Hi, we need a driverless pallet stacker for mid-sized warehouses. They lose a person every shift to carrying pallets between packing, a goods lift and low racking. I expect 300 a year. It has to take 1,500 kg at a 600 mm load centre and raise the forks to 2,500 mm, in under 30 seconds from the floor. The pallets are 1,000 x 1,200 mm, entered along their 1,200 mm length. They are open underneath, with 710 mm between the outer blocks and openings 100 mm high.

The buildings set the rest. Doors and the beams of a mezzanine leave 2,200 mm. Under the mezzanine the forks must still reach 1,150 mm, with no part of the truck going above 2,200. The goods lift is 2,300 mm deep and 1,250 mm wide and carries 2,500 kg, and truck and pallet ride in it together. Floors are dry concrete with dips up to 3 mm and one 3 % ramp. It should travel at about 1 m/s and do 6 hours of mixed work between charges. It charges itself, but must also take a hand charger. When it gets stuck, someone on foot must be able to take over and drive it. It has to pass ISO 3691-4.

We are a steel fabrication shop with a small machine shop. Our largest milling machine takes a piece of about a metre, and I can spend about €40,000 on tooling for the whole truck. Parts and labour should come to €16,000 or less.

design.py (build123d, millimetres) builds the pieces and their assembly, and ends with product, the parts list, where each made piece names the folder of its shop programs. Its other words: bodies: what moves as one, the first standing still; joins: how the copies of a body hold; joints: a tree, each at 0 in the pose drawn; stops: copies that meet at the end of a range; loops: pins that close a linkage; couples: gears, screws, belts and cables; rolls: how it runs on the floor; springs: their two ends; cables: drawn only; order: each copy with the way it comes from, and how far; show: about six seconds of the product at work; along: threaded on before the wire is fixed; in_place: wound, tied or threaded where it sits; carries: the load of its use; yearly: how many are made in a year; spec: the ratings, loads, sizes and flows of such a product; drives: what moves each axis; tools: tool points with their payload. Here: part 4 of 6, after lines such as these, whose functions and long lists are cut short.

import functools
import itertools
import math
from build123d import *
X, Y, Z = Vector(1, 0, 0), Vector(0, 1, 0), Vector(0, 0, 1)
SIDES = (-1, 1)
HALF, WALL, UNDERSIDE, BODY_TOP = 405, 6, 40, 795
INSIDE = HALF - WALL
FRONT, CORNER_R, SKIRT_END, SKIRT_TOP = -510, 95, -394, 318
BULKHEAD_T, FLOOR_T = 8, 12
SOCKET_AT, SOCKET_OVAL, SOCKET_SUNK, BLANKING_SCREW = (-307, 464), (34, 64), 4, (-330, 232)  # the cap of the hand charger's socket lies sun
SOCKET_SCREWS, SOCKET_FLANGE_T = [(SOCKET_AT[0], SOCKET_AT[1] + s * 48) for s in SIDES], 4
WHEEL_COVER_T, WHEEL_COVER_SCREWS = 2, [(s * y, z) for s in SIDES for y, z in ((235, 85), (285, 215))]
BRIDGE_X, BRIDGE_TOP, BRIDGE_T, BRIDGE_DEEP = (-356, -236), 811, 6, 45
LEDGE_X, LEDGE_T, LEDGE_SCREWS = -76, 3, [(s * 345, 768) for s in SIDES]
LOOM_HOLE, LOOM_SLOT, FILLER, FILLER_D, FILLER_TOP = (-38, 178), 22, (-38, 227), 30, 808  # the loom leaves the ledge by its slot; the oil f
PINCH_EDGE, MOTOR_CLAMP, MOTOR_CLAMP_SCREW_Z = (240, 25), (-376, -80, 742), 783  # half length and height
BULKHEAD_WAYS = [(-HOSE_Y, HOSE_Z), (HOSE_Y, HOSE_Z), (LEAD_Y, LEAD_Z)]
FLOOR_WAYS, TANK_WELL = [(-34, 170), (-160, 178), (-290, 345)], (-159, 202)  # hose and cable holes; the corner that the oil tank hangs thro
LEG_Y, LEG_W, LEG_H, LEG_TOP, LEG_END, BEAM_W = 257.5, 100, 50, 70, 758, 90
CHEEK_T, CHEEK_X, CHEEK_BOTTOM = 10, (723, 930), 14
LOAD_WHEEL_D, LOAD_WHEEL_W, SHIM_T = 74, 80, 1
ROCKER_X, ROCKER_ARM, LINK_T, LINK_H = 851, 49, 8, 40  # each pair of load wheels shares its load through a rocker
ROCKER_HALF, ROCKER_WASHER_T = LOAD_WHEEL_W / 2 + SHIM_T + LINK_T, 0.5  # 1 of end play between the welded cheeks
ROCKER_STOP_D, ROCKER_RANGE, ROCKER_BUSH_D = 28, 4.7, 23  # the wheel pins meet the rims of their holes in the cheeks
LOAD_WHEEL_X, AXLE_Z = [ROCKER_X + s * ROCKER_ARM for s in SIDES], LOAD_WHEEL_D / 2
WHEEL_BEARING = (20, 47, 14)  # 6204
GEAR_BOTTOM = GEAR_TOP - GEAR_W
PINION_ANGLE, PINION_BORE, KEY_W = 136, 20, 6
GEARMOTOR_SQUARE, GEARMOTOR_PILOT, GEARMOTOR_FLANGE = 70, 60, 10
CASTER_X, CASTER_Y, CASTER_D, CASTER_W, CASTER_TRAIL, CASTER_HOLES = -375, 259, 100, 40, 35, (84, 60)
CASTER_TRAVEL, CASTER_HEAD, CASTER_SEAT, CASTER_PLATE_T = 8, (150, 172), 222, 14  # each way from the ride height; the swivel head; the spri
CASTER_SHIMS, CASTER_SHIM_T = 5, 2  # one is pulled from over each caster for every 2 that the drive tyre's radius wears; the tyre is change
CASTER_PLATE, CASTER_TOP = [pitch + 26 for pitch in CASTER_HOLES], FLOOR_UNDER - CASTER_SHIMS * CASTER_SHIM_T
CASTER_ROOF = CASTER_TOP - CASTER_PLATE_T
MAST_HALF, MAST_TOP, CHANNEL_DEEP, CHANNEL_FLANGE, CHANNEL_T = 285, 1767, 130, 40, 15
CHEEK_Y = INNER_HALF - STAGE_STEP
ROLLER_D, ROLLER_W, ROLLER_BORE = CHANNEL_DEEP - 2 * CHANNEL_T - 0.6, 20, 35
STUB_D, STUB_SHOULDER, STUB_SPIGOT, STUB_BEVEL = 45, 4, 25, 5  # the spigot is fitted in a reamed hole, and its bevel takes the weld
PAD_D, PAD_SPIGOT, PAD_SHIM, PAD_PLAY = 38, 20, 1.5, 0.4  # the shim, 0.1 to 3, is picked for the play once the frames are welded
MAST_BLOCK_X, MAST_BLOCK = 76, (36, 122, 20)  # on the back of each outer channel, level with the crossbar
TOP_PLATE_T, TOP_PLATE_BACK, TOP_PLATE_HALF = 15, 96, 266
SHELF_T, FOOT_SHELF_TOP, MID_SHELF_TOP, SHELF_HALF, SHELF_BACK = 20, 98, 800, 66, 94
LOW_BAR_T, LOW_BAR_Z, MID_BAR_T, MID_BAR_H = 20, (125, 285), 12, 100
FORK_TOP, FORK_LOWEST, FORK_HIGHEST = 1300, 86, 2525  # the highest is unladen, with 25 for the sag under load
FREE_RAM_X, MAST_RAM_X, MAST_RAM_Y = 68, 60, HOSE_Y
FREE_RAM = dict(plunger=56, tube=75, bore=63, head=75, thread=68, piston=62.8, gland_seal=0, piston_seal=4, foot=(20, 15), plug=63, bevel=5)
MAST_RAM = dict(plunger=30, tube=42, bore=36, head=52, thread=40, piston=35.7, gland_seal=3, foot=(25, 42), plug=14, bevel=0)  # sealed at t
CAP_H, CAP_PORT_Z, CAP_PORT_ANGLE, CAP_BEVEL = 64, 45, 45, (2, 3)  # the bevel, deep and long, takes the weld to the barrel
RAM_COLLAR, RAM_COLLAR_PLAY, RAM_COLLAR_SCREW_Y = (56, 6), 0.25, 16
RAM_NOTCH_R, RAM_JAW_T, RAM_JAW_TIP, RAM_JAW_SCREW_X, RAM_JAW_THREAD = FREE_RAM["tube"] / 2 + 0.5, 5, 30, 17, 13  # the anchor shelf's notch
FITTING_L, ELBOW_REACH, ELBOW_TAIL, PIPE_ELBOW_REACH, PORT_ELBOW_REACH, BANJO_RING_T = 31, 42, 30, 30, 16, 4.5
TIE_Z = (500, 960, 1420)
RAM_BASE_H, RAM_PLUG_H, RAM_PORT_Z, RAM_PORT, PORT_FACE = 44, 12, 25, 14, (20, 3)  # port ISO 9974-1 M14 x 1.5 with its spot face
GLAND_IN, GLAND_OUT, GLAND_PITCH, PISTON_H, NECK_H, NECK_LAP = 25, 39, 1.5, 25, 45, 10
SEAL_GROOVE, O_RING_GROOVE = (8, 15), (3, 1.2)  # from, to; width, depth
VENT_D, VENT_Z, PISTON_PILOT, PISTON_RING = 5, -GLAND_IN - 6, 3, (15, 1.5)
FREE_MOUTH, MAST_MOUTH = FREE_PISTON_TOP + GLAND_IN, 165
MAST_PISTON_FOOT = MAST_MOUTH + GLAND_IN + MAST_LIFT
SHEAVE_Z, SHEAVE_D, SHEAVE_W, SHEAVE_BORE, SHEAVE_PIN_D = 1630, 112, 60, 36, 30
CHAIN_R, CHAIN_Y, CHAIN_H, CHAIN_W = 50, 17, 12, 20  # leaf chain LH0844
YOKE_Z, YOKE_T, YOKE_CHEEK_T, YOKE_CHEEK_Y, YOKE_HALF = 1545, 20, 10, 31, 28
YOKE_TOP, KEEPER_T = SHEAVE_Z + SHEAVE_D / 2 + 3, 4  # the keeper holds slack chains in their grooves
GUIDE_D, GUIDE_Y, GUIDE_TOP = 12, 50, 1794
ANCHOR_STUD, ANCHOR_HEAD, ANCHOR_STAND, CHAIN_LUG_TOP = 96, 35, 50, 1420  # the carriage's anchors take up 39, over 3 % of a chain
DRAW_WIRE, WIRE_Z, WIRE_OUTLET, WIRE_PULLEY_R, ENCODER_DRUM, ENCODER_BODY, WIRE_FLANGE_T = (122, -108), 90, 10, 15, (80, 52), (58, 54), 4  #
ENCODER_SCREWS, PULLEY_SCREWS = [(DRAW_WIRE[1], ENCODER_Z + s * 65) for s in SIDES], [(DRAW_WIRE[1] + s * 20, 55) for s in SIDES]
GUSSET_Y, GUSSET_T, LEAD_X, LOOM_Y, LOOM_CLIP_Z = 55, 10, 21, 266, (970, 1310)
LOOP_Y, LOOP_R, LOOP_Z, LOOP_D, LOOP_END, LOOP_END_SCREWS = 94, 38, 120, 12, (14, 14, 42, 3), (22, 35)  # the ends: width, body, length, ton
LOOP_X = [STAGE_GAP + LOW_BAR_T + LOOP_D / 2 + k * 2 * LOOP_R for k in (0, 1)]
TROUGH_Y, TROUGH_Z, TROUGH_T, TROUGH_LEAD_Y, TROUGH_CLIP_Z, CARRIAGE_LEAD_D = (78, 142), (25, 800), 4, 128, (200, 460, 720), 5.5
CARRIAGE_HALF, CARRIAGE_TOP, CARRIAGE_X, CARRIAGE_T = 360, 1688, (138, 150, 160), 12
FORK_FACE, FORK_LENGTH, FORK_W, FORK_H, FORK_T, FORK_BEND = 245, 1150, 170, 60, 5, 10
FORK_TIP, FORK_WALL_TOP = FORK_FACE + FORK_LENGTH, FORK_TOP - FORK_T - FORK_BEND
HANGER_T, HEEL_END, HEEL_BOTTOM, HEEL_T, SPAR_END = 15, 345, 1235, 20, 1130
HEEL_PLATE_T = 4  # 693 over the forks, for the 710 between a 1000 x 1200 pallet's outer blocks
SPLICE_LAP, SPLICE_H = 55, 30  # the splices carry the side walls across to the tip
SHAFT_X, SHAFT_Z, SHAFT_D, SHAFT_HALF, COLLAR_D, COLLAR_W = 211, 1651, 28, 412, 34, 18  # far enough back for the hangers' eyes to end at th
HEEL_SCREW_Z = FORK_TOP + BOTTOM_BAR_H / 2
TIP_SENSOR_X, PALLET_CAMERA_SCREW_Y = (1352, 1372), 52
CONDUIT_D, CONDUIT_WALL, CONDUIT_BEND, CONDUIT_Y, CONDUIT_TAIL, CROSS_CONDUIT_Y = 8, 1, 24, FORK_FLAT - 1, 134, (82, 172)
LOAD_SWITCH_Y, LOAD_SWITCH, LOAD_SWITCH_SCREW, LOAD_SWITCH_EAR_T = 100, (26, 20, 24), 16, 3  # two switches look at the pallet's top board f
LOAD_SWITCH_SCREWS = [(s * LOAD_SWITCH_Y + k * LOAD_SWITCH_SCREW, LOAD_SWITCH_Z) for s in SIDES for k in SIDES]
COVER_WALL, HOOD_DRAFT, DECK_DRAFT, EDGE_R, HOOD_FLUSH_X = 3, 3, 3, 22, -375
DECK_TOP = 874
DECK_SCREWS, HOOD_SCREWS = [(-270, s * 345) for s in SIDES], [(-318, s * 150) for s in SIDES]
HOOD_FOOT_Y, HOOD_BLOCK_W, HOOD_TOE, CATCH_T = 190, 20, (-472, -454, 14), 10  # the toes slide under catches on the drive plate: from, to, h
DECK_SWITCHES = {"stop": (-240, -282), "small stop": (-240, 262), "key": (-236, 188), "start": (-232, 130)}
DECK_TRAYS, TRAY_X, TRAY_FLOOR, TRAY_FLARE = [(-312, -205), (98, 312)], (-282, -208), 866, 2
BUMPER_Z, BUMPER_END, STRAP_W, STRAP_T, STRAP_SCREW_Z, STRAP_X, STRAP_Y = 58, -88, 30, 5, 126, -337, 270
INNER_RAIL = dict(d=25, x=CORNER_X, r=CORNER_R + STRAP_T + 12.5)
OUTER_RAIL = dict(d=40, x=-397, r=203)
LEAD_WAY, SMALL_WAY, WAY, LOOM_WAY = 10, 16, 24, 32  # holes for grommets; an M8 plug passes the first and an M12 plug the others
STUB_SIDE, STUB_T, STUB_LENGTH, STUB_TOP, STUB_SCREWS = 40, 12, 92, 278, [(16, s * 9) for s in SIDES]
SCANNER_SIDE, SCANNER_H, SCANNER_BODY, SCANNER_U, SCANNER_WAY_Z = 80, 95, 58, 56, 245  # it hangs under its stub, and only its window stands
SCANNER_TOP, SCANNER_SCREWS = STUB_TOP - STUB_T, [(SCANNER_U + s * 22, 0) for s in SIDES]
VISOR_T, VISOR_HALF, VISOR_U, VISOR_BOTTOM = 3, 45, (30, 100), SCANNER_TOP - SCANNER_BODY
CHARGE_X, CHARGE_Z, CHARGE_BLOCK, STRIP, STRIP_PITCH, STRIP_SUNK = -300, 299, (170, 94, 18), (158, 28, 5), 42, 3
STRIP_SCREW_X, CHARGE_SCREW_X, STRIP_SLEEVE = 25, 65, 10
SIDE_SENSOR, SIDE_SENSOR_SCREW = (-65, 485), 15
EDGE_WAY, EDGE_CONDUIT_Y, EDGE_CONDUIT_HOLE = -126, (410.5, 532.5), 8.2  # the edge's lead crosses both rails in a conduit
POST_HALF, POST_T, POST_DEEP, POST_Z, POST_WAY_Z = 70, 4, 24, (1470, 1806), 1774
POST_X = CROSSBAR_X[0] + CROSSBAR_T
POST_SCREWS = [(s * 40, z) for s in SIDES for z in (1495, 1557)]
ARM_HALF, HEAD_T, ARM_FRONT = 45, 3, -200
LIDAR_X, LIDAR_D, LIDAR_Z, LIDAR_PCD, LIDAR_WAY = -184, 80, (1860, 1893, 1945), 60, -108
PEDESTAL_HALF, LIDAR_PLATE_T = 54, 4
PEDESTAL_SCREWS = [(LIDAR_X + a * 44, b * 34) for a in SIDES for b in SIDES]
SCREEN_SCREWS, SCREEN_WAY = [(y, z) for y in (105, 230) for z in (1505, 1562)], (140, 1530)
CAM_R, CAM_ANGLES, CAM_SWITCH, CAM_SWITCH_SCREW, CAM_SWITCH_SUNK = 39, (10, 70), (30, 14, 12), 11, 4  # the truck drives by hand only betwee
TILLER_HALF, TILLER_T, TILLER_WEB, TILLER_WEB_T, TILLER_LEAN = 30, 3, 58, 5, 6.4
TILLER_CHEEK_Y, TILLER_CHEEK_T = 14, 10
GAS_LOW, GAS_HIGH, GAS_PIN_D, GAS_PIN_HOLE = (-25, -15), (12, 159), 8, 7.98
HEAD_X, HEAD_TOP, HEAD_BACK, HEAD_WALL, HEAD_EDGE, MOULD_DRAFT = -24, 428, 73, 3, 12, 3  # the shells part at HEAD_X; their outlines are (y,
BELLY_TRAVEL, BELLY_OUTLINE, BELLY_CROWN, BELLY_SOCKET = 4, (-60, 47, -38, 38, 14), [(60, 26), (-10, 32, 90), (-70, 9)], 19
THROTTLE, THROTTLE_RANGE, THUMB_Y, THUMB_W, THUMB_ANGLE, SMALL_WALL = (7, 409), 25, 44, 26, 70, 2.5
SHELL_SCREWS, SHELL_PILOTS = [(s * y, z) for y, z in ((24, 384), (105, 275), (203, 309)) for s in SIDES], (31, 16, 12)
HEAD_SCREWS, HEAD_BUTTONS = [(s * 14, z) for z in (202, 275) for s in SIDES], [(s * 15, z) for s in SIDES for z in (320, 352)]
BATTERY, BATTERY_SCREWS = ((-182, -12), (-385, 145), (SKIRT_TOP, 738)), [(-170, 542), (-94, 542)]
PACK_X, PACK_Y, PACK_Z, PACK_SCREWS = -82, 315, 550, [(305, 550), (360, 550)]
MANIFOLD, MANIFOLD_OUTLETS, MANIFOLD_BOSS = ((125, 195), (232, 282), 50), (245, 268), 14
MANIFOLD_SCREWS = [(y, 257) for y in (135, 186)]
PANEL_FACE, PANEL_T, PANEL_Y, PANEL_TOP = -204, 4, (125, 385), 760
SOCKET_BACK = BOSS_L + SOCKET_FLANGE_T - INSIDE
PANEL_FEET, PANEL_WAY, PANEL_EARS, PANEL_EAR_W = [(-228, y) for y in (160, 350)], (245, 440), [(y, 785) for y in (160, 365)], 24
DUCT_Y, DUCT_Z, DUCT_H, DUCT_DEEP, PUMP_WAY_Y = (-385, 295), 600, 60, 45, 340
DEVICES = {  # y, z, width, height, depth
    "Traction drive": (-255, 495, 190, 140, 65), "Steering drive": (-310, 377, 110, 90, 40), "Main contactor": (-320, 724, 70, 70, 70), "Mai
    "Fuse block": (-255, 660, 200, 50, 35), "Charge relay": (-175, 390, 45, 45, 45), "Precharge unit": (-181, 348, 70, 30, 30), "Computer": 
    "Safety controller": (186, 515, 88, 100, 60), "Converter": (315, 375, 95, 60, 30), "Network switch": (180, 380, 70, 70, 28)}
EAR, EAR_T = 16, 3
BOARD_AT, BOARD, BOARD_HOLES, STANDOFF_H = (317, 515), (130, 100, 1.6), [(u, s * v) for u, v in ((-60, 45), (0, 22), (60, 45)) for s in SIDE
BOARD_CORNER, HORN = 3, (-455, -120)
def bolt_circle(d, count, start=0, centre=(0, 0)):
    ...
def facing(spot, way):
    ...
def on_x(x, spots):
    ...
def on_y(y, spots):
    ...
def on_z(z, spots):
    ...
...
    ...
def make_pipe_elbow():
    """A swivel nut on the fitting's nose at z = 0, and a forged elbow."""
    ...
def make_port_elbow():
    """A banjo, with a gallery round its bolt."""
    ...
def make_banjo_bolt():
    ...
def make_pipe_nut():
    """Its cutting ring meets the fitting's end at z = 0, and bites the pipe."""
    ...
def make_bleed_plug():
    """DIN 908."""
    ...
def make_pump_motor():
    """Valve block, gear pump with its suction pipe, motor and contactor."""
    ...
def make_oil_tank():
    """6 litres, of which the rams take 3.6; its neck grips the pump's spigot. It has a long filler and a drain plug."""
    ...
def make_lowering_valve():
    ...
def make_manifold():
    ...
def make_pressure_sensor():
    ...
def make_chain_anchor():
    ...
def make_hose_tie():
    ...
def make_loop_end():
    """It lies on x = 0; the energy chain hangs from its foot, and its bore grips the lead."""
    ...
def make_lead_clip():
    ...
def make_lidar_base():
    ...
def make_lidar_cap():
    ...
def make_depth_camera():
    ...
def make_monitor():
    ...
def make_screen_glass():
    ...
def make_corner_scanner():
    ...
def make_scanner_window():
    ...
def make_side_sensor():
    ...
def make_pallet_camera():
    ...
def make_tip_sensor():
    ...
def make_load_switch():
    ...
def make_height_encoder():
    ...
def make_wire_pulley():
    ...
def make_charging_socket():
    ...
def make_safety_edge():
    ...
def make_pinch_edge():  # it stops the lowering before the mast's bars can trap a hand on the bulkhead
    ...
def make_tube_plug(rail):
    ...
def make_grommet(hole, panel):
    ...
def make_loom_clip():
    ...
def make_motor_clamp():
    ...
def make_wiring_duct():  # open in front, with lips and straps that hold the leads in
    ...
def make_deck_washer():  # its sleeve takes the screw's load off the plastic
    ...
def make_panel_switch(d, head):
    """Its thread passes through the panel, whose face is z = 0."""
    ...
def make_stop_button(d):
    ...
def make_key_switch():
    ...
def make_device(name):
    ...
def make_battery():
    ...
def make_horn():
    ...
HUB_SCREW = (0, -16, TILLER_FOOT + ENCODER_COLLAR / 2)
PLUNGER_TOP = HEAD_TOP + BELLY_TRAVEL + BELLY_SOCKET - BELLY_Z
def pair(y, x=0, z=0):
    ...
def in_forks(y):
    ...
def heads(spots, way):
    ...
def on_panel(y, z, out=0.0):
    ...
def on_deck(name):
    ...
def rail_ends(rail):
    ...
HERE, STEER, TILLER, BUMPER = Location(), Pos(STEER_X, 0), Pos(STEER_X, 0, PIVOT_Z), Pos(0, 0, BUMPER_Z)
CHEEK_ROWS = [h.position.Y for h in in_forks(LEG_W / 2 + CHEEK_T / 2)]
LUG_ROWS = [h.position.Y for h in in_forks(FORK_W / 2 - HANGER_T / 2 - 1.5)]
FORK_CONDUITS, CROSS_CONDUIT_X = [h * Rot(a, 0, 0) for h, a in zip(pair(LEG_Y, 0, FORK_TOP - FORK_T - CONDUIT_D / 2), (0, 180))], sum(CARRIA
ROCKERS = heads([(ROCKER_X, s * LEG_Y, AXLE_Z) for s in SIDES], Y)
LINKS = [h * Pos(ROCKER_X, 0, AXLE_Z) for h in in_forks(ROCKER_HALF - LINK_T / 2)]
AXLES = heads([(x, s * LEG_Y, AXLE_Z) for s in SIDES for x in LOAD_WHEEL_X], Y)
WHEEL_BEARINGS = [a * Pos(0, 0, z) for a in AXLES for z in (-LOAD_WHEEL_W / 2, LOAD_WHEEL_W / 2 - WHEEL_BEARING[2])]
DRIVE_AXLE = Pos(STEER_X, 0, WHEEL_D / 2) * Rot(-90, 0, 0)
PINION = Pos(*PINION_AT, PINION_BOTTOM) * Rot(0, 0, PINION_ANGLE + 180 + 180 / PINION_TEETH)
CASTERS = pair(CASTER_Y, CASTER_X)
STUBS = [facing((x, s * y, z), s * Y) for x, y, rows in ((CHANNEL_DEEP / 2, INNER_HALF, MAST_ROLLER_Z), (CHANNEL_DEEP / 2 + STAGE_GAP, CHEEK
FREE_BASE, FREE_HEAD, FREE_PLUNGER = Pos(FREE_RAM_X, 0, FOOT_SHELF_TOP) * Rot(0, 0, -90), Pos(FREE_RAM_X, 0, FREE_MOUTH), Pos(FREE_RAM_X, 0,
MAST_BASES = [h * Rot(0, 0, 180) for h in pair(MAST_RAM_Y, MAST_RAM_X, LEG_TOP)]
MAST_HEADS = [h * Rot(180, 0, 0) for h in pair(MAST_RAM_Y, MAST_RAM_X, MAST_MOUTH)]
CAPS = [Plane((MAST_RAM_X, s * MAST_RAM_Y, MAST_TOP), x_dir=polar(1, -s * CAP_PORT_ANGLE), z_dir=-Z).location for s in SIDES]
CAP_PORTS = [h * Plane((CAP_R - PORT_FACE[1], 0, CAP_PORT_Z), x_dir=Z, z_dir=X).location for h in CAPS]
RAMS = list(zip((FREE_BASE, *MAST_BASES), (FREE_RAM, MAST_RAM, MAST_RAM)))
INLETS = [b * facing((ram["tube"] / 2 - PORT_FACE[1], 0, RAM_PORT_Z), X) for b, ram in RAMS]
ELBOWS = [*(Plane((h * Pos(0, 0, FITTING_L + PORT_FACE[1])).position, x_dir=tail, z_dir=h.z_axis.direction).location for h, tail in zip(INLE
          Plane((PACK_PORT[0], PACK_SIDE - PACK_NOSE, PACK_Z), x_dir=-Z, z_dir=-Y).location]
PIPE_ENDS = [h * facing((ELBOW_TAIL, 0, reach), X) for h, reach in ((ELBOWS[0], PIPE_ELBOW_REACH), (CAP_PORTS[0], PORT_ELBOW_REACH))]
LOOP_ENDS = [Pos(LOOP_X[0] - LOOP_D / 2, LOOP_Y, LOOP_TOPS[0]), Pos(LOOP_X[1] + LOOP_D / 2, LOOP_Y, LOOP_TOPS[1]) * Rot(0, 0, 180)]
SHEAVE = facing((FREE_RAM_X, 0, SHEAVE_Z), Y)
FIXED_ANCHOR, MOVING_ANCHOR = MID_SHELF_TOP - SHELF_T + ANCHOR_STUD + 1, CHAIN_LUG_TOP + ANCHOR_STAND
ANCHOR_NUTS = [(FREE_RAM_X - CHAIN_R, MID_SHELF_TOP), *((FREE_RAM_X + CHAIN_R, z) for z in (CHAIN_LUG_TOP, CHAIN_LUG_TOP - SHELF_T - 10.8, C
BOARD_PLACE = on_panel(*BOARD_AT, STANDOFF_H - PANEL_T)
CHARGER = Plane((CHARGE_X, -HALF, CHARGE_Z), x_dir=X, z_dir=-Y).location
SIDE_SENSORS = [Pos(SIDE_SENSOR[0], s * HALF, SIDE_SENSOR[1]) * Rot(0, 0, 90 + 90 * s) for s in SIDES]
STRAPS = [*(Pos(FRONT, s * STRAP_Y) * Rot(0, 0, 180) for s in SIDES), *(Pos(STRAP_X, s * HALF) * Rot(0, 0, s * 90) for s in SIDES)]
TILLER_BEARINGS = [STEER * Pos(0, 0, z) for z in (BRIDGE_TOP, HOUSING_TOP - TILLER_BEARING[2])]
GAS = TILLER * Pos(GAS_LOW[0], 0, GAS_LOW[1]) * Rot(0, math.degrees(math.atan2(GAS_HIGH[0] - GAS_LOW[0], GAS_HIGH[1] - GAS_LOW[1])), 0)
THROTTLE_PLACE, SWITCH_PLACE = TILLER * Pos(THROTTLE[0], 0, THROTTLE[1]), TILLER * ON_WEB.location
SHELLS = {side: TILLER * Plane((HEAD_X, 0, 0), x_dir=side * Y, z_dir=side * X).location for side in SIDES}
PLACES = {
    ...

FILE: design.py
    "Panel boss": [*heads(on_x(BRIDGE_X[1], PANEL_BOSSES), X), *heads(on_y(-INSIDE, SOCKET_SCREWS), Y)],
    "Scanner stub": CORNERS,
    "Leg": pair(LEG_Y),
    "Base beam": [HERE],
    "Loop trough": [HERE],
    "Wheel cheek": [Pos(0, y) for y in CHEEK_ROWS],
    "Leg nose": pair(LEG_Y),
    "Outer channel": [Pos(CHANNEL_DEEP / 2, 0) * Rot(0, 0, a) for a in (180, 0)],
    "Mast crossbar": [HERE],
    "Mast block": pair(MAST_HALF + MAST_BLOCK[2] / 2),
    "Wheel cover": [HERE],
    "Wheel cover screw, thread lock": heads(on_x(FRONT - WHEEL_COVER_T, WHEEL_COVER_SCREWS), -X),
    "Blanking screw, thread lock": heads(on_y(-HALF, [BLANKING_SCREW]), -Y),
    "Ledge": [HERE],
    "Ledge nut": heads(on_x(-BULKHEAD_T - LEDGE_T, LEDGE_SCREWS), -X),
    "Ledge screw, thread lock": heads(on_x(0, LEDGE_SCREWS), X),
    "Pinch edge": [HERE],
    "Load wheel": AXLES,
    "Wheel bearing inner": WHEEL_BEARINGS,
    "Wheel bearing outer": WHEEL_BEARINGS,
    "Wheel spacer": AXLES,
    "Wheel shim": [a * Pos(0, 0, z) for a in AXLES for z in (-LOAD_WHEEL_W / 2 - SHIM_T, LOAD_WHEEL_W / 2)],
    "Rocker washer": [r * Pos(0, 0, z) for r in ROCKERS for z in (-ROCKER_HALF - ROCKER_WASHER_T, ROCKER_HALF)],
    "Wheel pin": [*AXLES, *ROCKERS],
    "Wheel set screw, thread lock": [h * Pos(k * ROCKER_ARM, 0, WHEEL_BEARING[0] / 2 + 9.99) for h in LINKS for k in (-1, 0, 1)],
    "Rocker link": LINKS,
    "Rocker bush": heads([(ROCKER_X, y, AXLE_Z) for y in CHEEK_ROWS], Y),
    "Slewing outer ring": [STEER],
    "Slewing inner ring": [STEER],
    "Ring screw, thread lock": heads(on_z(SKIRT_TOP, RING_SCREWS), Z),
    "Steering gear": [STEER * Pos(0, 0, GEAR_BOTTOM)],
    "Traction gearbox": [STEER],
    "Traction motor": [STEER],
    "Traction brake": [STEER],
    "Wheel hub": [DRIVE_AXLE],
    "Drive screw, thread lock": [STEER * h for h in heads(on_z(DRIVE_SCREW_Z, DRIVE_SCREWS), Z)],
    "Drive wheel": [DRIVE_AXLE],
    "Drive tyre": [DRIVE_AXLE],
    "Wheel bolt, thread lock": [DRIVE_AXLE * h for h in heads(on_z(WHEEL_WEB[0], WHEEL_BOLTS), -Z)],
    "Steering gearmotor": [Pos(*PINION_AT, SKIRT_TOP) * Rot(0, 0, PINION_ANGLE)],
    "Steering shaft": [PINION],
    "Gearmotor screw, thread lock": heads(on_z(SKIRT_TOP + GEARMOTOR_FLANGE, GEARMOTOR_SCREWS), Z),
    "Pinion key": [PINION],
    "Pinion": [PINION],
    "Pinion washer": [PINION],
    "Pinion screw, thread lock": [PINION * facing((0, 0, -3), -Z)],
    "Caster shim": [c * Pos(0, 0, CASTER_TOP + k * CASTER_SHIM_T) for c in CASTERS for k in range(CASTER_SHIMS)],
    "Caster top": CASTERS,
    "Caster spring": pair(CASTER_Y, CASTER_X, CASTER_SEAT),
    "Caster slider": CASTERS,
    "Caster fork": CASTERS,
    "Caster wheel": [c * facing((CASTER_TRAIL, 0, CASTER_D / 2), Y) for c in CASTERS],
    "Caster screw, thread lock": heads(on_z(SKIRT_TOP, CASTER_FIXINGS), Z),
    "Right inner channel": [HERE],
    "Left inner channel": [HERE],
    "Top plate": [HERE],
    "Low bar": [HERE],
    "Foot shelf": [HERE],
    "Shelf gusset": pair(GUSSET_Y),
    "Middle bar": [HERE],
    "Anchor shelf": [HERE],
    "Roller stub": STUBS,
    "Roller inner ring": STUBS,
    "Mast roller": STUBS,
    "Pad shim": STUBS,
    "Thrust pad": STUBS,
    "Free ram base": [FREE_BASE],
    "Free barrel": [FREE_HEAD],
    "Vent filter": [FREE_HEAD * facing((-FREE_RAM["tube"] / 2, 0, VENT_Z), -X)],
    "Free gland": [FREE_HEAD],
    "Free wiper": [FREE_HEAD],
    "Free plunger": [FREE_PLUNGER],
    "Free piston": [h * Rot(180, 0, 0) for h in [FREE_PLUNGER]],
    "Mast ram base": MAST_BASES,
    "Mast barrel": pair(MAST_RAM_Y, MAST_RAM_X, MAST_MOUTH + NECK_H),
    "Barrel neck": MAST_HEADS,
    "Barrel cap": CAPS,
    "Mast gland": MAST_HEADS,
    "Mast rod seal": MAST_HEADS,
    "Mast wiper": MAST_HEADS,
    "Mast O ring": [h * Pos(0, 0, -O_RING_GROOVE[0] / 2) for h in MAST_HEADS],
    "Mast plunger": [b * Pos(0, 0, RAM_BASE_H) for b in MAST_BASES],
    "Mast piston": pair(MAST_RAM_Y, MAST_RAM_X, MAST_PISTON_FOOT),
    "Ram collar": [h * Pos(0, 0, (k + 0.5) * RAM_COLLAR[1]) * Rot(180 * k, 0, 0) for h in pair(MAST_RAM_Y, 0, LOW_BAR_Z[1]) for k in (0, 1)],
    "Ram collar screw, thread lock": heads(on_z(LOW_BAR_Z[1] + 2 * RAM_COLLAR[1], RAM_COLLAR_SCREWS), Z),
    "Ram jaw": [Pos(FREE_RAM_X, 0, MID_SHELF_TOP) * Rot(0, 0, angle) for angle in (180, 0)],
    "Ram jaw screw, thread lock": heads(on_z(MID_SHELF_TOP + RAM_JAW_T, RAM_JAW_SCREWS), Z),
    "Free piston seal": [FREE_PLUNGER * Rot(180, 0, 0)],
    "Free piston O ring": [FREE_PLUNGER * Pos(0, 0, -PISTON_PILOT - PISTON_RING[1] / 2)],
    "Bleed plug": CAP_PORTS[1:],
    "Piston screw, thread lock": [FREE_PLUNGER * facing((0, 0, 11 - PISTON_H), -Z)],
    "Plunger screw, thread lock": [Pos(FREE_RAM_X, 0, YOKE_Z + YOKE_T), *pair(MAST_RAM_Y, MAST_RAM_X, MAST_TOP + TOP_PLATE_T)],
    "Ram set screw, thread lock": heads([b.position + Vector(ram["foot"][0] / 2 + 15.97, 0, set_screw_z(ram)) for b, ram in RAMS], X),
    "Burst valve": INLETS,
    "Hose elbow": ELBOWS[1:],
    "Pipe elbow": ELBOWS[:1],
    "Port elbow": CAP_PORTS[:1],
    "Banjo ring": CAP_PORTS[:1],
    "Banjo bolt": CAP_PORTS[:1],
    "Lift pipe": [Plane(PIPE_FOOT, x_dir=Z, z_dir=Z.cross(PIPE_HEAD - PIPE_FOOT)).location],
    "Pipe nut": PIPE_ENDS,
    "Hose tie": [Pos(MAST_RAM_X, -MAST_RAM_Y, z) * Rot(0, 0, CAP_PORT_ANGLE) for z in TIE_Z],
    "Loop end": LOOP_ENDS,
    "Loop end screw, thread lock": [h * facing((LOOP_END[3], 0, z), X) for h in LOOP_ENDS for z in LOOP_END_SCREWS],
    "Lead clip": [Pos(LOOP_X[1] + LOOP_D / 2, TROUGH_LEAD_Y, z) * Rot(0, 0, 180) for z in TROUGH_CLIP_Z],
    "Yoke plate": [Pos(FREE_RAM_X, 0, YOKE_Z)],
    "Yoke cheek": pair(YOKE_CHEEK_Y + YOKE_CHEEK_T / 2, FREE_RAM_X, SHEAVE_Z),
    "Sheave": [SHEAVE],
    "Sheave bush": [SHEAVE],
    "Sheave pin": [SHEAVE],
    "Sheave set screw, thread lock": [h * facing((SHEAVE_PIN_D / 2 + 11.97, 0, 0), X) for h in pair(YOKE_CHEEK_Y + YOKE_CHEEK_T / 2, FREE_RAM_X, SHEAVE_Z)],
    "Chain keeper": [Pos(FREE_RAM_X, 0, YOKE_TOP)],
    "Keeper screw, thread lock": pair(YOKE_CHEEK_Y + YOKE_CHEEK_T / 2, FREE_RAM_X, YOKE_TOP + KEEPER_T),
    "Guide rod": pair(GUIDE_Y, FREE_RAM_X, MID_SHELF_TOP),
    "Guide rod screw, thread lock": heads([(FREE_RAM_X, s * GUIDE_Y, MID_SHELF_TOP - SHELF_T) for s in SIDES], -Z),
    "Chain anchor": [*pair(CHAIN_Y, FREE_RAM_X - CHAIN_R, FIXED_ANCHOR), *pair(CHAIN_Y, FREE_RAM_X + CHAIN_R, MOVING_ANCHOR)],
    "Anchor nut": [h * Rot(0, 0, 30) for x, z in ANCHOR_NUTS for h in pair(CHAIN_Y, x, z)],
    "Carriage plate": [HERE],
    "Top bar": [HERE],
    "Bottom bar": [HERE],
    "Carriage cheek": pair(CHEEK_Y - CARRIAGE_T / 2),
    "Chain lug": [HERE],
    "Shaft lug": [Pos(0, y) for y in LUG_ROWS],
    "Carriage conduit": [facing((CROSS_CONDUIT_X, 0, FORK_TOP - CONDUIT_D / 2), s * Y) for s in SIDES],
    "Fork blade": pair(LEG_Y),
    "Fork conduit": FORK_CONDUITS,
    "Fork spar": in_forks(FORK_W / 2 - FORK_T - HANGER_T / 2),
    "Tip splice": [Pos(0, s * LEG_Y, FORK_WALL_TOP - SPLICE_H / 2) * Rot(a, 0, 0) for s in SIDES for a in (180, 0)],
    "Fork hanger": in_forks(FORK_W / 2 + HANGER_T / 2),
    "Heel plate": in_forks(FORK_W / 2 + HEEL_PLATE_T / 2),
    "Heel block": pair(LEG_Y),
    "Heel screw, thread lock": heads([(CARRIAGE_X[2] + HEEL_T + 2, s * LEG_Y, HEEL_SCREW_Z) for s in SIDES], X),
    "Heel washer": heads([(CARRIAGE_X[2] + HEEL_T, s * LEG_Y, HEEL_SCREW_Z) for s in SIDES], X),
    "Cross shaft": [facing((SHAFT_X, 0, SHAFT_Z), Y)],
    "Shaft collar": [facing((SHAFT_X, s * SHAFT_HALF, SHAFT_Z), s * Y) for s in SIDES],
    "Collar screw, thread lock": [facing((SHAFT_X, s * (SHAFT_HALF + COLLAR_W - 9), SHAFT_Z), s * Y) for s in SIDES],
    "Shaft set screw, thread lock": [Pos(SHAFT_X, y, SHAFT_Z + SHAFT_D / 2 + 16) for y in LUG_ROWS],
    "Pallet camera": [HERE],
    "Pallet camera screw, thread lock": heads([(sum(CARRIAGE_X[:2]) / 2, s * PALLET_CAMERA_SCREW_Y, FORK_TOP - 5) for s in SIDES], -Z),
    "Fork tip sensor": pair(LEG_Y),
    "Tip sensor screw, thread lock": [Pos(x, s * LEG_Y, FORK_TOP) for s in SIDES for x in TIP_SENSOR_X],
    "Load switch": pair(LOAD_SWITCH_Y),
    "Load switch screw, thread lock": heads(on_x(CARRIAGE_X[2] + LOAD_SWITCH_EAR_T, LOAD_SWITCH_SCREWS), X),
    "Height encoder": [HERE],
    "Height encoder screw, thread lock": heads(on_x(-BULKHEAD_T - WIRE_FLANGE_T, ENCODER_SCREWS), -X),
    "Wire pulley": [HERE],
    "Wire pulley screw, thread lock": heads(on_x(BEAM_W + WIRE_FLANGE_T, PULLEY_SCREWS), X),
    "Wire screw, thread lock": heads([(*DRAW_WIRE, CHAIN_LUG_TOP - SHELF_T)], -Z),
    "Pump motor": [HERE],
    "Oil tank": [Pos(PACK_X, PACK_Y, PACK_Z - 30)],
    "Lowering valve": [facing(VALVE_PORT, -Y)],
    "Pack screw, thread lock": heads(on_x(0, PACK_SCREWS), X),
    "Manifold": [HERE],
    "Manifold screw, thread lock": heads(on_x(-BULKHEAD_T - MANIFOLD[2] - 1.6, MANIFOLD_SCREWS), -X),
    "Manifold washer": heads(on_x(-BULKHEAD_T - MANIFOLD[2], MANIFOLD_SCREWS), -X),
    "Pressure sensor": [facing((*FLOOR_WAYS[0], MANIFOLD[1][0]), -Z)],
    "Battery": [HERE],
    "Battery screw": heads(on_y(-HALF, BATTERY_SCREWS), -Y),
    "Power panel": [HERE],
    "Control panel": [HERE],
    "Panel screw, thread lock": heads(on_z(SKIRT_TOP + PANEL_T, PANEL_FIXINGS), Z),
    "Ear washer": heads(on_x(PANEL_FACE + PANEL_T, PANEL_BOSSES), X),
    "Ear screw, thread lock": heads(on_x(PANEL_FACE + PANEL_T + 1.6, PANEL_BOSSES), X),
    "Traction drive": [on_panel(*DEVICES["Traction drive"][:2])],
    "Steering drive": [on_panel(*DEVICES["Steering drive"][:2])],
    "Main contactor": [on_panel(*DEVICES["Main contactor"][:2])],
    "Main fuse": [on_panel(*DEVICES["Main fuse"][:2])],
    "Fuse block": [on_panel(*DEVICES["Fuse block"][:2])],
    "Charge relay": [on_panel(*DEVICES["Charge relay"][:2])],
    "Precharge unit": [on_panel(*DEVICES["Precharge unit"][:2])],
    "Computer": [on_panel(*DEVICES["Computer"][:2])],
    "Safety controller": [on_panel(*DEVICES["Safety controller"][:2])],
    "Converter": [on_panel(*DEVICES["Converter"][:2])],
    "Network switch": [on_panel(*DEVICES["Network switch"][:2])],
    "Wiring duct": [HERE],
    "Device nut": heads(on_x(PANEL_FACE + PANEL_T, DEVICE_SCREWS), X),
    "Device screw, thread lock": heads(on_x(PANEL_FACE - EAR_T, DEVICE_SCREWS), -X),
    "Motor clamp": [HERE],
    "Motor clamp screw, thread lock": [facing((BRIDGE_X[0] - 3, MOTOR_CLAMP[1], MOTOR_CLAMP_SCREW_Z), -X)],
    "IO board": [BOARD_PLACE],
    "Standoff": heads(on_x(PANEL_FACE + PANEL_T, BOARD_SCREWS), -X),
    "Board screw": [BOARD_PLACE * Pos(u, v, BOARD[2]) for u, v in BOARD_HOLES],
    "Horn": [Pos(*HORN, SKIRT_TOP)],
    "Horn screw, thread lock": [Pos(*HORN, SKIRT_TOP + 3)],
    "Charging block": [CHARGER],
    "Charging strip": [CHARGER * Pos(0, s * STRIP_PITCH / 2, CHARGE_BLOCK[2] - STRIP_SUNK) for s in SIDES],
    "Strip screw, thread lock": [CHARGER * Pos(u, v, CHARGE_BLOCK[2] - STRIP_SUNK + STRIP[2]) for u, v in STRIP_SCREWS],
    "Strip sleeve": [CHARGER * Pos(*spot) for spot in STRIP_SCREWS],
    "Strip washer": [CHARGER * Pos(*spot) for spot in STRIP_SCREWS],
    "Strip nut": [CHARGER * h for h in heads(on_z(-1.6, STRIP_SCREWS), -Z)],
    "Charging block screw, thread lock": [CHARGER * Pos(u, v, CHARGE_BLOCK[2] - CHARGE_SUNK) for u, v in CHARGE_SCREWS],
    "Charging socket": [HERE],
    "Socket screw, thread lock": heads(on_y(SOCKET_BACK, SOCKET_SCREWS), Y),
    "Side sensor": SIDE_SENSORS,
    "Side sensor screw": [h * facing((s * SIDE_SENSOR_SCREW, WALL, 0), Y) for h in SIDE_SENSORS for s in SIDES],
    "Inner rail": [BUMPER],
    "Outer rail": [BUMPER],
    "Front tie": [BUMPER * Rot(180, 0, 0), BUMPER],
    "Front corner tie": [BUMPER * Rot(180, 0, 0), BUMPER],
    "Side corner tie": [BUMPER * Rot(180, 0, 0), BUMPER],
    "Side tie": [BUMPER * Rot(180, 0, 0), BUMPER],
    "End tie": [BUMPER * Rot(180, 0, 0), BUMPER],
    "Bumper conduit": [facing((EDGE_WAY, 0, BUMPER_Z), Y)],
    "Bumper strap": STRAPS,
    "Bumper washer": [h * facing((STRAP_T, 0, STRAP_SCREW_Z), X) for h in STRAPS],
    "Bumper screw, thread lock": [h * facing((STRAP_T + 1.6, 0, STRAP_SCREW_Z), X) for h in STRAPS],
    "Inner rail plug": rail_ends(INNER_RAIL),
    "Outer rail plug": rail_ends(OUTER_RAIL),
    "Safety edge": [BUMPER],
    "Scanner visor": CORNERS,
    "Visor screw, thread lock": [c * Pos(*spot, STUB_TOP + VISOR_T) for c in CORNERS for spot in STUB_SCREWS],
    "Corner scanner": CORNERS,
    "Scanner window": [c * Pos(SCANNER_U, 0) for c in CORNERS],
    "Scanner screw": [c * Pos(*spot, STUB_TOP + VISOR_T) for c in CORNERS for spot in SCANNER_SCREWS],
    "Sensor post": [HERE],
    "Sensor arm": [HERE],
    "Lidar pedestal": [HERE],
    "Lidar plate": [HERE],
    "Post screw, thread lock": heads(on_x(POST_X + POST_T, POST_SCREWS), X),
    "Lidar": [Pos(LIDAR_X, 0)],
    "Lidar window": [Pos(LIDAR_X, 0)],
    "Lidar screw": heads(on_z(LIDAR_Z[0] - LIDAR_PLATE_T, bolt_circle(LIDAR_PCD, 3, 0, (LIDAR_X, 0))), -Z),
    "Pedestal nut": heads(on_z(LIDAR_Z[0] - LIDAR_PLATE_T - HEAD_T, PEDESTAL_SCREWS), -Z),
    "Lidar plate screw, thread lock": heads(on_z(LIDAR_Z[0], PEDESTAL_SCREWS), Z),
    "Depth camera": [CAMERA_PLACE],
    "Camera screw, thread lock": [h for s in SIDES for h in heads(on_y(s * (ARM_HALF + HEAD_T), CAMERA_SCREWS), s * Y)],
    "Screen box": [HERE],
    "Screen": [HERE],
    "Screen glass": [HERE],
    "Screen screw": heads(on_x(POST_X, SCREEN_SCREWS), X),
    "Hood": [HERE],
    "Hood foot": pair(HOOD_FOOT_Y),
    "Hood tongue": pair(HOOD_SCREWS[1][1]),
    "Deck": [HERE],
    "Deck spacer": [Pos(*spot) for spot in DECK_SCREWS],
    "Deck washer": heads(on_z(DECK_TOP, DECK_SCREWS + HOOD_SCREWS), Z),
    "Deck screw": heads(on_z(DECK_TOP + 1, DECK_SCREWS + HOOD_SCREWS), Z),
    "Small grommet": [facing((EDGE_WAY, HALF, BUMPER_Z), Y), *(c * facing((0, 0, SCANNER_WAY_Z), X) for c in CORNERS)],
    "Grommet": [Pos(LIDAR_WAY, 0, LIDAR_Z[0]), *(Pos(x, 0, POST_Z[1]) for x in (LIDAR_WAY, LIDAR_X))],
    "Loom grommet": [Pos(*LOOM_HOLE, BODY_TOP), facing((PANEL_FACE, *PANEL_WAY), -X), facing((POST_X + POST_T, 0, POST_WAY_Z), X), facing((PANEL_FACE, PUMP_WAY_Y, DUCT_Z), -X)],
    "Bulkhead grommet": heads(on_x(0, BULKHEAD_WAYS), X),
    "Floor grommet": heads(on_z(SKIRT_TOP, FLOOR_WAYS), Z),
    "Lead grommet": [Pos(LEAD_X, 0, MID_SHELF_TOP), Pos(FREE_RAM_X + CHAIN_R, 0, CHAIN_LUG_TOP)],
    "Loom clip": [Pos(0, LOOM_Y, z) for z in LOOM_CLIP_Z],
    "Stop button": [on_deck("stop")],
    "Small stop button": [on_deck("small stop")],
    "Key switch": [on_deck("key")],
    "Start button": [on_deck("start")],
    "Switch nut": heads(on_z(TRAY_FLOOR - COVER_WALL, DECK_SWITCHES.values()), -Z),
    "Tiller housing": [STEER * Pos(0, 0, BRIDGE_TOP)],
    "Tiller bearing inner": TILLER_BEARINGS,
    "Tiller bearing outer": TILLER_BEARINGS,
    "Tiller shaft": [STEER],
    "Tiller lock nut": [STEER * Pos(0, 0, BRIDGE_TOP)],
    "Tiller encoder": [STEER],
    "Tiller encoder hub": [STEER],
    "Hub set screw, thread lock": [STEER * facing(HUB_SCREW, -Y)],

    "Housing screw, thread lock": [STEER * h for h in heads(on_z(BRIDGE_TOP - BRIDGE_T - 3, HOUSING_SCREWS), -Z)],
    "Tiller cheek": [TILLER * h for h in pair(TILLER_CHEEK_Y + TILLER_CHEEK_T / 2)],
    "Pivot bush": [TILLER * facing((0, s * (TILLER_CHEEK_Y + TILLER_CHEEK_T), 0), s * Y) for s in SIDES],
    "Tiller web": [TILLER],
    "Tiller side": [TILLER * h for h in pair(TILLER_HALF - TILLER_T / 2)],
    "Tiller switch": [SWITCH_PLACE],
    "Tiller switch screw": [SWITCH_PLACE * Pos(s * CAM_SWITCH_SCREW, 0, CAM_SWITCH[2] - CAM_SWITCH_SUNK) for s in SIDES],
    "Pivot pin": [TILLER * facing((0, 0, 0), Y)],
    "Pivot clip": [TILLER * Pos(0, CLIP_GROOVE[0], 0) * Rot(-90, 0, 0)],
    "Gas spring tube": [GAS],
    "Gas spring rod": [GAS],
    "Lower gas pin": [TILLER * facing((GAS_LOW[0], -25, GAS_LOW[1]), Y)],
    "Upper gas pin": [TILLER * facing((GAS_HIGH[0], -30, GAS_HIGH[1]), Y)],
    "Front head shell": [SHELLS[-1]],
    "Back head shell": [SHELLS[1]],
    "Head screw": [SHELLS[1] * Pos(y, z, head_seat(z)) for y, z in HEAD_SCREWS],
    "Shell screw": [SHELLS[1] * Pos(y, z, HEAD_WALL) for y, z in SHELL_SCREWS],
    "Throttle screw": [TILLER * h for h in heads(on_x(THROTTLE[0] - THROTTLE_CASE[0] / 2, THROTTLE_SCREWS), -X)],
    "Belly screw": [TILLER * h for h in heads(on_x(HEAD_X + BELLY_CASE[0] / 2, BELLY_SCREWS), X)],
    "Head button": [TILLER * h for h in heads(on_x(HEAD_X + HEAD_BACK, HEAD_BUTTONS), X)],
    "Head button nut": [TILLER * h for h in heads(on_x(HEAD_X + HEAD_BACK - HEAD_WALL, HEAD_BUTTONS), -X)],
    "Throttle sensor": [THROTTLE_PLACE],
    "Throttle shaft": [THROTTLE_PLACE],
    "Thumb lever": [THROTTLE_PLACE * Plane((0, s * THUMB_Y, 0), x_dir=X.rotate(Axis.Y, -THUMB_ANGLE), z_dir=s * Y).location for s in SIDES],
    "Belly switch": [TILLER * Pos(HEAD_X, 0, BELLY_Z)],
    "Belly plunger": [TILLER * Pos(HEAD_X, 0, BELLY_Z)],
    "Belly pad": [TILLER * Pos(0, 0, HEAD_TOP + BELLY_TRAVEL)],
    "Lever screw": [THROTTLE_PLACE * facing((0, s * (THUMB_Y + THUMB_SOCKET + SMALL_WALL), 0), s * Y) for s in SIDES],
    "Pad screw": [TILLER * Pos(HEAD_X, 0, BELLY_Z + PLUNGER_TOP + SMALL_WALL)],
}


def copies(name, piece):
    return [place * piece for place in PLACES[name]]


if __name__ == "__main__":
    assembly = Compound(children=[
        *copies("Bulkhead", make_bulkhead()),  # Bulkhead
        *copies("Drive plate", make_drive_plate()),  # Drive plate
        *copies("Right side plate", make_side_plate(-1)),  # Right side plate
        *copies("Left side plate", make_side_plate(1)),  # Left side plate
        *copies("Skirt", make_skirt()),  # Skirt
        *copies("Bridge", make_bridge()),  # Bridge
        *copies("Steering stop", make_steering_stop()),  # Steering stop
        *copies("Hood catch", make_hood_catch()),  # Hood catch
        *copies("Deck post", make_deck_post()),  # Deck post
        *copies("Panel boss", make_panel_boss()),  # Panel boss
        *copies("Scanner stub", make_scanner_stub()),  # Scanner stub
        *copies("Leg", make_leg()),  # Leg
        *copies("Base beam", make_base_beam()),  # Base beam
        *copies("Loop trough", make_loop_trough()),  # Loop trough
        *copies("Wheel cheek", make_wheel_cheek()),  # Wheel cheek
        *copies("Leg nose", make_leg_nose()),  # Leg nose
        *copies("Outer channel", make_outer_channel()),  # Outer channel
        *copies("Mast crossbar", make_mast_crossbar()),  # Mast crossbar
        *copies("Mast block", make_mast_block()),  # Mast block
        *copies("Wheel cover", make_wheel_cover()),  # Wheel cover
        *copies("Wheel cover screw, thread lock", make_screw("ISO7380", 5, 8)),  # Wheel cover screw, thread lock
        *copies("Blanking screw, thread lock", make_screw("ISO7380", 6, 8)),  # Blanking screw, thread lock
        *copies("Ledge", make_ledge()),  # Ledge
        *copies("Ledge nut", make_clinch_nut(6)),  # Ledge nut
        *copies("Ledge screw, thread lock", make_screw("ISO7380", 6, 16)),  # Ledge screw, thread lock
        *copies("Pinch edge", make_pinch_edge()),  # Pinch edge
        *copies("Load wheel", make_load_wheel()),  # Load wheel
        *copies("Wheel bearing inner", make_bearing_inner(*WHEEL_BEARING)),  # Wheel bearing inner
        *copies("Wheel bearing outer", make_bearing_outer(*WHEEL_BEARING)),  # Wheel bearing outer
        *copies("Wheel spacer", make_wheel_spacer()),  # Wheel spacer
        *copies("Wheel shim", make_ring(20.2, 28, 0, SHIM_T)),  # Wheel shim
        *copies("Rocker washer", make_ring(20.2, 28, 0, ROCKER_WASHER_T)),  # Rocker washer
        *copies("Wheel pin", make_wheel_pin()),  # Wheel pin
        *copies("Wheel set screw, thread lock", make_screw("ISO4026", 4, 10)),  # Wheel set screw, thread lock
        *copies("Rocker link", make_rocker_link()),  # Rocker link
        *copies("Rocker bush", make_ring(WHEEL_BEARING[0] + 0.04, ROCKER_BUSH_D + 0.05, -CHEEK_T / 2, CHEEK_T / 2, 0.4)),  # Rocker bush
        *copies("Slewing outer ring", make_slewing_outer()),  # Slewing outer ring
        *copies("Slewing inner ring", make_slewing_inner()),  # Slewing inner ring
        *copies("Ring screw, thread lock", make_screw("ISO4762", 8, 30)),  # Ring screw, thread lock
        *copies("Steering gear", make_steering_gear()),  # Steering gear
        *copies("Traction gearbox", make_traction_gearbox()),  # Traction gearbox
        *copies("Traction motor", make_traction_motor()),  # Traction motor
        *copies("Traction brake", make_traction_brake()),  # Traction brake
        *copies("Wheel hub", make_wheel_hub()),  # Wheel hub
        *copies("Drive screw, thread lock", make_screw("ISO4762", 8, 50)),  # Drive screw, thread lock
        *copies("Drive wheel", make_drive_wheel()),  # Drive wheel
        *copies("Drive tyre", make_drive_tyre()),  # Drive tyre
        *copies("Wheel bolt, thread lock", make_screw("ISO4762", 10, 25)),  # Wheel bolt, thread lock
        *copies("Steering gearmotor", make_steering_gearmotor()),  # Steering gearmotor
        *copies("Steering shaft", make_steering_shaft()),  # Steering shaft
        *copies("Gearmotor screw, thread lock", make_screw("ISO4762", 6, 20)),  # Gearmotor screw, thread lock
        *copies("Pinion key", make_key()),  # Pinion key
        *copies("Pinion", make_pinion()),  # Pinion
        *copies("Pinion washer", make_ring(6.6, 30, -3, 0)),  # Pinion washer
        *copies("Pinion screw, thread lock", make_screw("ISO4762", 6, 16)),  # Pinion screw, thread lock
        *copies("Caster shim", make_caster_shim()),  # Caster shim
        *copies("Caster top", make_caster_top()),  # Caster top
        *copies("Caster spring", make_ring(37.4, 50, 0, CASTER_ROOF - CASTER_SEAT)),  # Caster spring
        *copies("Caster slider", make_caster_slider()),  # Caster slider
        *copies("Caster fork", make_caster_fork()),  # Caster fork
        *copies("Caster wheel", make_caster_wheel()),  # Caster wheel
        *copies("Caster screw, thread lock", make_screw("ISO4762", 10, 35)),  # Caster screw, thread lock
        *copies("Right inner channel", make_inner_channel(-1)),  # Right inner channel
        *copies("Left inner channel", make_inner_channel(1)),  # Left inner channel
        *copies("Top plate", make_top_plate()),  # Top plate
        *copies("Low bar", make_low_bar()),  # Low bar
        *copies("Foot shelf", make_foot_shelf()),  # Foot shelf
        *copies("Shelf gusset", make_shelf_gusset()),  # Shelf gusset
        *copies("Middle bar", make_middle_bar()),  # Middle bar
        *copies("Anchor shelf", make_anchor_shelf()),  # Anchor shelf
        *copies("Roller stub", make_roller_stub()),  # Roller stub
        *copies("Roller inner ring", make_race(True, ROLLER_BORE, 58, ROLLER_D, STUB_SHOULDER, STUB_SHOULDER + ROLLER_W)),  # Roller inner ring
        *copies("Mast roller", make_race(False, ROLLER_BORE, 58, ROLLER_D, STUB_SHOULDER, STUB_SHOULDER + ROLLER_W)),  # Mast roller
        *copies("Pad shim", make_ring(PAD_SPIGOT + 0.2, 28, STUB_END, PAD_BACK)),  # Pad shim
        *copies("Thrust pad", make_thrust_pad()),  # Thrust pad
        *copies("Free ram base", make_ram_base(FREE_RAM)),  # Free ram base
        *copies("Free barrel", make_free_barrel()),  # Free barrel
        *copies("Vent filter", make_ring(0, VENT_D, -4, 0)),  # Vent filter
        *copies("Free gland", make_gland(FREE_RAM)),  # Free gland
        *copies("Free wiper", make_wiper(FREE_RAM)),  # Free wiper
        *copies("Free plunger", make_free_plunger()),  # Free plunger
        *copies("Free piston", make_free_piston()),  # Free piston
        *copies("Mast ram base", make_ram_base(MAST_RAM)),  # Mast ram base
        *copies("Mast barrel", make_mast_barrel()),  # Mast barrel
        *copies("Barrel neck", make_barrel_neck()),  # Barrel neck
        *copies("Barrel cap", make_barrel_cap()),  # Barrel cap
        *copies("Mast gland", make_gland(MAST_RAM)),  # Mast gland
        *copies("Mast rod seal", make_rod_seal(MAST_RAM)),  # Mast rod seal
        *copies("Mast wiper", make_wiper(MAST_RAM)),  # Mast wiper
        *copies("Mast O ring", make_o_ring(MAST_RAM["thread"] - 2 * O_RING_GROOVE[1] - 0.3)),  # Mast O ring
        *copies("Mast plunger", make_mast_plunger()),  # Mast plunger
        *copies("Mast piston", make_mast_piston()),  # Mast piston
        *copies("Ram collar", make_ram_collar()),  # Ram collar
        *copies("Ram collar screw, thread lock", make_screw("ISO4762", 8, 25)),  # Ram collar screw, thread lock
        *copies("Ram jaw", make_ram_jaw()),  # Ram jaw
        *copies("Ram jaw screw, thread lock", make_screw("ISO4762", 6, 16)),  # Ram jaw screw, thread lock
        *copies("Free piston seal", make_piston_seal()),  # Free piston seal
        *copies("Free piston O ring", make_o_ring(11)),  # Free piston O ring
        *copies("Bleed plug", make_bleed_plug()),  # Bleed plug
        *copies("Piston screw, thread lock", make_screw("ISO4762", 10, 30)),  # Piston screw, thread lock
        *copies("Plunger screw, thread lock", make_screw("ISO10642", 10, 35)),  # Plunger screw, thread lock
        *copies("Ram set screw, thread lock", make_screw("ISO4026", 8, 16)),  # Ram set screw, thread lock
        *copies("Burst valve", make_port_fitting()),  # Burst valve
        *copies("Hose elbow", make_hose_elbow()),  # Hose elbow
        *copies("Pipe elbow", make_pipe_elbow()),  # Pipe elbow
        *copies("Port elbow", make_port_elbow()),  # Port elbow
        *copies("Banjo ring", make_ring(RAM_PORT + 0.2, 19, 0, BANJO_RING_T)),  # Banjo ring
        *copies("Banjo bolt", make_banjo_bolt()),  # Banjo bolt
        *copies("Lift pipe", make_lift_pipe()),  # Lift pipe
        *copies("Pipe nut", make_pipe_nut()),  # Pipe nut
        *copies("Hose tie", make_hose_tie()),  # Hose tie
        *copies("Loop end", make_loop_end()),  # Loop end
        *copies("Loop end screw, thread lock", make_screw("ISO10642", 4, 8)),  # Loop end screw, thread lock
        *copies("Lead clip", make_lead_clip()),  # Lead clip
        *copies("Yoke plate", make_yoke_plate()),  # Yoke plate
        *copies("Yoke cheek", make_yoke_cheek()),  # Yoke cheek
        *copies("Sheave", make_sheave()),  # Sheave
        *copies("Sheave bush", make_ring(SHEAVE_PIN_D, SHEAVE_BORE + 0.05, -SHEAVE_W / 2 - 0.7, SHEAVE_W / 2 + 0.7, 0.5)),  # Sheave bush
        *copies("Sheave pin", make_sheave_pin()),  # Sheave pin
        *copies("Sheave set screw, thread lock", make_screw("ISO4026", 6, 12)),  # Sheave set screw, thread lock
        *copies("Chain keeper", make_chain_keeper()),  # Chain keeper
        *copies("Keeper screw, thread lock", make_screw("ISO7380", 5, 16)),  # Keeper screw, thread lock
        *copies("Guide rod", make_guide_rod()),  # Guide rod
        *copies("Guide rod screw, thread lock", make_screw("ISO4762", 8, 35)),  # Guide rod screw, thread lock
        *copies("Chain anchor", make_chain_anchor()),  # Chain anchor
        *copies("Anchor nut", make_nut(12, 18, 10.8)),  # Anchor nut
        *copies("Carriage plate", make_carriage_plate()),  # Carriage plate
        *copies("Top bar", make_top_bar()),  # Top bar
        *copies("Bottom bar", make_bottom_bar()),  # Bottom bar
        *copies("Carriage cheek", make_carriage_cheek()),  # Carriage cheek
        *copies("Chain lug", make_chain_lug()),  # Chain lug
        *copies("Shaft lug", make_shaft_lug()),  # Shaft lug
        *copies("Carriage conduit", make_conduit(CROSS_CONDUIT_Y)),  # Carriage conduit
        *copies("Fork blade", make_fork_blade()),  # Fork blade
        *copies("Fork conduit", make_fork_conduit()),  # Fork conduit
        *copies("Fork spar", make_fork_spar()),  # Fork spar
        *copies("Tip splice", make_tip_splice()),  # Tip splice
        *copies("Fork hanger", make_fork_hanger()),  # Fork hanger
        *copies("Heel plate", make_heel_plate()),  # Heel plate
        *copies("Heel block", make_heel_block()),  # Heel block
        *copies("Heel screw, thread lock", make_screw("ISO4762", 10, 35)),  # Heel screw, thread lock
        *copies("Heel washer", make_ring(10.5, 20, 0, 2)),  # Heel washer
        *copies("Cross shaft", make_cross_shaft()),  # Cross shaft
        *copies("Shaft collar", make_shaft_collar()),  # Shaft collar
        *copies("Collar screw, thread lock", make_screw("ISO4762", 8, 25)),  # Collar screw, thread lock
        *copies("Shaft set screw, thread lock", make_screw("ISO4026", 8, 16)),  # Shaft set screw, thread lock
        *copies("Pallet camera", make_pallet_camera()),  # Pallet camera
        *copies("Pallet camera screw, thread lock", make_screw("ISO4762", 5, 16)),  # Pallet camera screw, thread lock
        *copies("Fork tip sensor", make_tip_sensor()),  # Fork tip sensor
        *copies("Tip sensor screw, thread lock", make_screw("ISO10642", 4, 12)),  # Tip sensor screw, thread lock
        *copies("Load switch", make_load_switch()),  # Load switch
        *copies("Load switch screw, thread lock", make_screw("ISO4762", 4, 8)),  # Load switch screw, thread lock
        *copies("Height encoder", make_height_encoder()),  # Height encoder
        *copies("Height encoder screw, thread lock", make_screw("ISO4762", 6, 10)),  # Height encoder screw, thread lock
        *copies("Wire pulley", make_wire_pulley()),  # Wire pulley
        *copies("Wire pulley screw, thread lock", make_screw("ISO4762", 6, 16)),  # Wire pulley screw, thread lock
        *copies("Wire screw, thread lock", make_screw("ISO4762", 6, 16)),  # Wire screw, thread lock
        *copies("Pump motor", make_pump_motor()),  # Pump motor
        *copies("Oil tank", make_oil_tank()),  # Oil tank
        *copies("Lowering valve", make_lowering_valve()),  # Lowering valve
        *copies("Pack screw, thread lock", make_screw("ISO4762", 10, 25)),  # Pack screw, thread lock
        *copies("Manifold", make_manifold()),  # Manifold
        *copies("Manifold screw, thread lock", make_screw("ISO4762", 6, 60)),  # Manifold screw, thread lock
        *copies("Manifold washer", make_ring(6.4, 12, 0, 1.6)),  # Manifold washer
        *copies("Pressure sensor", make_pressure_sensor()),  # Pressure sensor
        *copies("Battery", make_battery()),  # Battery
        *copies("Battery screw", make_screw("ISO7380", 8, 20)),  # Battery screw
        *copies("Power panel", make_panel(-1)),  # Power panel
        *copies("Control panel", make_panel(1)),  # Control panel
        *copies("Panel screw, thread lock", make_screw("ISO4762", 8, 16)),  # Panel screw, thread lock
        *copies("Ear washer", make_ring(6.4, 12, 0, 1.6)),  # Ear washer
        *copies("Ear screw, thread lock", make_screw("ISO4762", 6, 16)),  # Ear screw, thread lock
        *copies("Traction drive", make_device("Traction drive")),  # Traction drive
        *copies("Steering drive", make_device("Steering drive")),  # Steering drive
        *copies("Main contactor", make_device("Main contactor")),  # Main contactor
        *copies("Main fuse", make_device("Main fuse")),  # Main fuse
        *copies("Fuse block", make_device("Fuse block")),  # Fuse block
        *copies("Charge relay", make_device("Charge relay")),  # Charge relay
        *copies("Precharge unit", make_device("Precharge unit")),  # Precharge unit
        *copies("Computer", make_device("Computer")),  # Computer
        *copies("Safety controller", make_device("Safety controller")),  # Safety controller
        *copies("Converter", make_device("Converter")),  # Converter
        *copies("Network switch", make_device("Network switch")),  # Network switch
        *copies("Wiring duct", make_wiring_duct()),  # Wiring duct
        *copies("Device nut", make_clinch_nut(5)),  # Device nut
        *copies("Device screw, thread lock", make_screw("ISO4762", 5, 10)),  # Device screw, thread lock
        *copies("Motor clamp", make_motor_clamp()),  # Motor clamp
        *copies("Motor clamp screw, thread lock", make_screw("ISO4762", 6, 10)),  # Motor clamp screw, thread lock
        *copies("IO board", make_io_board()),  # IO board
        *copies("Standoff", make_ring(3, 4.2, 0, STANDOFF_H)),  # Standoff
        *copies("Board screw", make_screw("ISO4762", 3, 8)),  # Board screw
        *copies("Horn", make_horn()),  # Horn
        *copies("Horn screw, thread lock", make_screw("ISO4762", 6, 16)),  # Horn screw, thread lock
        *copies("Charging block", make_charging_block()),  # Charging block
        *copies("Charging strip", make_charging_strip()),  # Charging strip
        *copies("Strip screw, thread lock", make_screw("ISO10642", 6, 35)),  # Strip screw, thread lock
        *copies("Strip sleeve", make_ring(6.4, STRIP_SLEEVE, 0, CHARGE_BLOCK[2] - STRIP_SUNK)),  # Strip sleeve
        *copies("Strip washer", make_ring(6.4, 18, -1.6, 0)),  # Strip washer
        *copies("Strip nut", make_nut(6, 10, 5.2)),  # Strip nut
        *copies("Charging block screw, thread lock", make_screw("ISO4762", 5, 16)),  # Charging block screw, thread lock
        *copies("Charging socket", make_charging_socket()),  # Charging socket
        *copies("Socket screw, thread lock", make_screw("ISO4762", 6, 16)),  # Socket screw, thread lock
        *copies("Side sensor", make_side_sensor()),  # Side sensor
        *copies("Side sensor screw", make_screw("ISO4762", 4, 12)),  # Side sensor screw
        *copies("Inner rail", make_rail(INNER_RAIL)),  # Inner rail
        *copies("Outer rail", make_rail(OUTER_RAIL)),  # Outer rail
        *copies("Front tie", make_tie("front")),  # Front tie
        *copies("Front corner tie", make_tie("front corner")),  # Front corner tie
        *copies("Side corner tie", make_tie("side corner")),  # Side corner tie
        *copies("Side tie", make_tie("side")),  # Side tie
        *copies("End tie", make_tie("end")),  # End tie
        *copies("Bumper conduit", make_conduit(EDGE_CONDUIT_Y)),  # Bumper conduit
        *copies("Bumper strap", make_bumper_strap()),  # Bumper strap
        *copies("Bumper washer", make_ring(6.4, 12, 0, 1.6)),  # Bumper washer
        *copies("Bumper screw, thread lock", make_screw("ISO7380", 6, 16)),  # Bumper screw, thread lock
        *copies("Inner rail plug", make_tube_plug(INNER_RAIL)),  # Inner rail plug
        *copies("Outer rail plug", make_tube_plug(OUTER_RAIL)),  # Outer rail plug
        *copies("Safety edge", make_safety_edge()),  # Safety edge
        *copies("Scanner visor", make_scanner_visor()),  # Scanner visor
        *copies("Visor screw, thread lock", make_screw("ISO7380", 5, 12)),  # Visor screw, thread lock
        *copies("Corner scanner", make_corner_scanner()),  # Corner scanner
        *copies("Scanner window", make_scanner_window()),  # Scanner window
        *copies("Scanner screw", make_screw("ISO7380", 5, 25)),  # Scanner screw
        *copies("Sensor post", make_sensor_post()),  # Sensor post
        *copies("Sensor arm", make_sensor_arm()),  # Sensor arm
        *copies("Lidar pedestal", make_lidar_pedestal()),  # Lidar pedestal
        *copies("Lidar plate", make_lidar_plate()),  # Lidar plate
        *copies("Post screw, thread lock", make_screw("ISO4762", 8, 12)),  # Post screw, thread lock
        *copies("Lidar", make_lidar_base()),  # Lidar
        *copies("Lidar window", make_lidar_cap()),  # Lidar window
        *copies("Lidar screw", make_screw("ISO10642", 4, 10)),  # Lidar screw
        *copies("Pedestal nut", make_clinch_nut(5)),  # Pedestal nut
        *copies("Lidar plate screw, thread lock", make_screw("ISO7380", 5, 10)),  # Lidar plate screw, thread lock
        *copies("Depth camera", make_depth_camera()),  # Depth camera
        *copies("Camera screw, thread lock", make_screw("ISO7380", 5, 10)),  # Camera screw, thread lock
        *copies("Screen box", make_screen_box()),  # Screen box
        *copies("Screen", make_monitor()),  # Screen
        *copies("Screen glass", make_screen_glass()),  # Screen glass
        *copies("Screen screw", make_screw("ISO4762", 5, 20)),  # Screen screw
        *copies("Hood", make_hood()),  # Hood
        *copies("Hood foot", make_hood_foot()),  # Hood foot
        *copies("Hood tongue", make_hood_tongue()),  # Hood tongue
        *copies("Deck", make_deck()),  # Deck
        *copies("Deck spacer", make_deck_spacer()),  # Deck spacer
        *copies("Deck washer", make_deck_washer()),  # Deck washer
        *copies("Deck screw", make_screw("ISO7380", 6, 70)),  # Deck screw
        *copies("Small grommet", make_grommet(SMALL_WAY, WALL + 0.4)),  # Small grommet
        *copies("Grommet", make_grommet(WAY, LIDAR_PLATE_T)),  # Grommet
        *copies("Loom grommet", make_grommet(LOOM_WAY, PANEL_T)),  # Loom grommet
        *copies("Bulkhead grommet", make_grommet(LOOM_WAY, BULKHEAD_T)),  # Bulkhead grommet
        *copies("Floor grommet", make_grommet(LOOM_WAY, FLOOR_T)),  # Floor grommet
        *copies("Lead grommet", make_grommet(LEAD_WAY, SHELF_T)),  # Lead grommet
        *copies("Loom clip", make_loom_clip()),  # Loom clip
        *copies("Stop button", make_stop_button(58)),  # Stop button
        *copies("Small stop button", make_stop_button(40)),  # Small stop button
        *copies("Key switch", make_key_switch()),  # Key switch
        *copies("Start button", make_panel_switch(22, [(14, 0), (14, 4), (10, 4), (10, 7)])),  # Start button
        *copies("Switch nut", make_nut(22, 27, 4)),  # Switch nut
        *copies("Tiller housing", make_tiller_housing()),  # Tiller housing
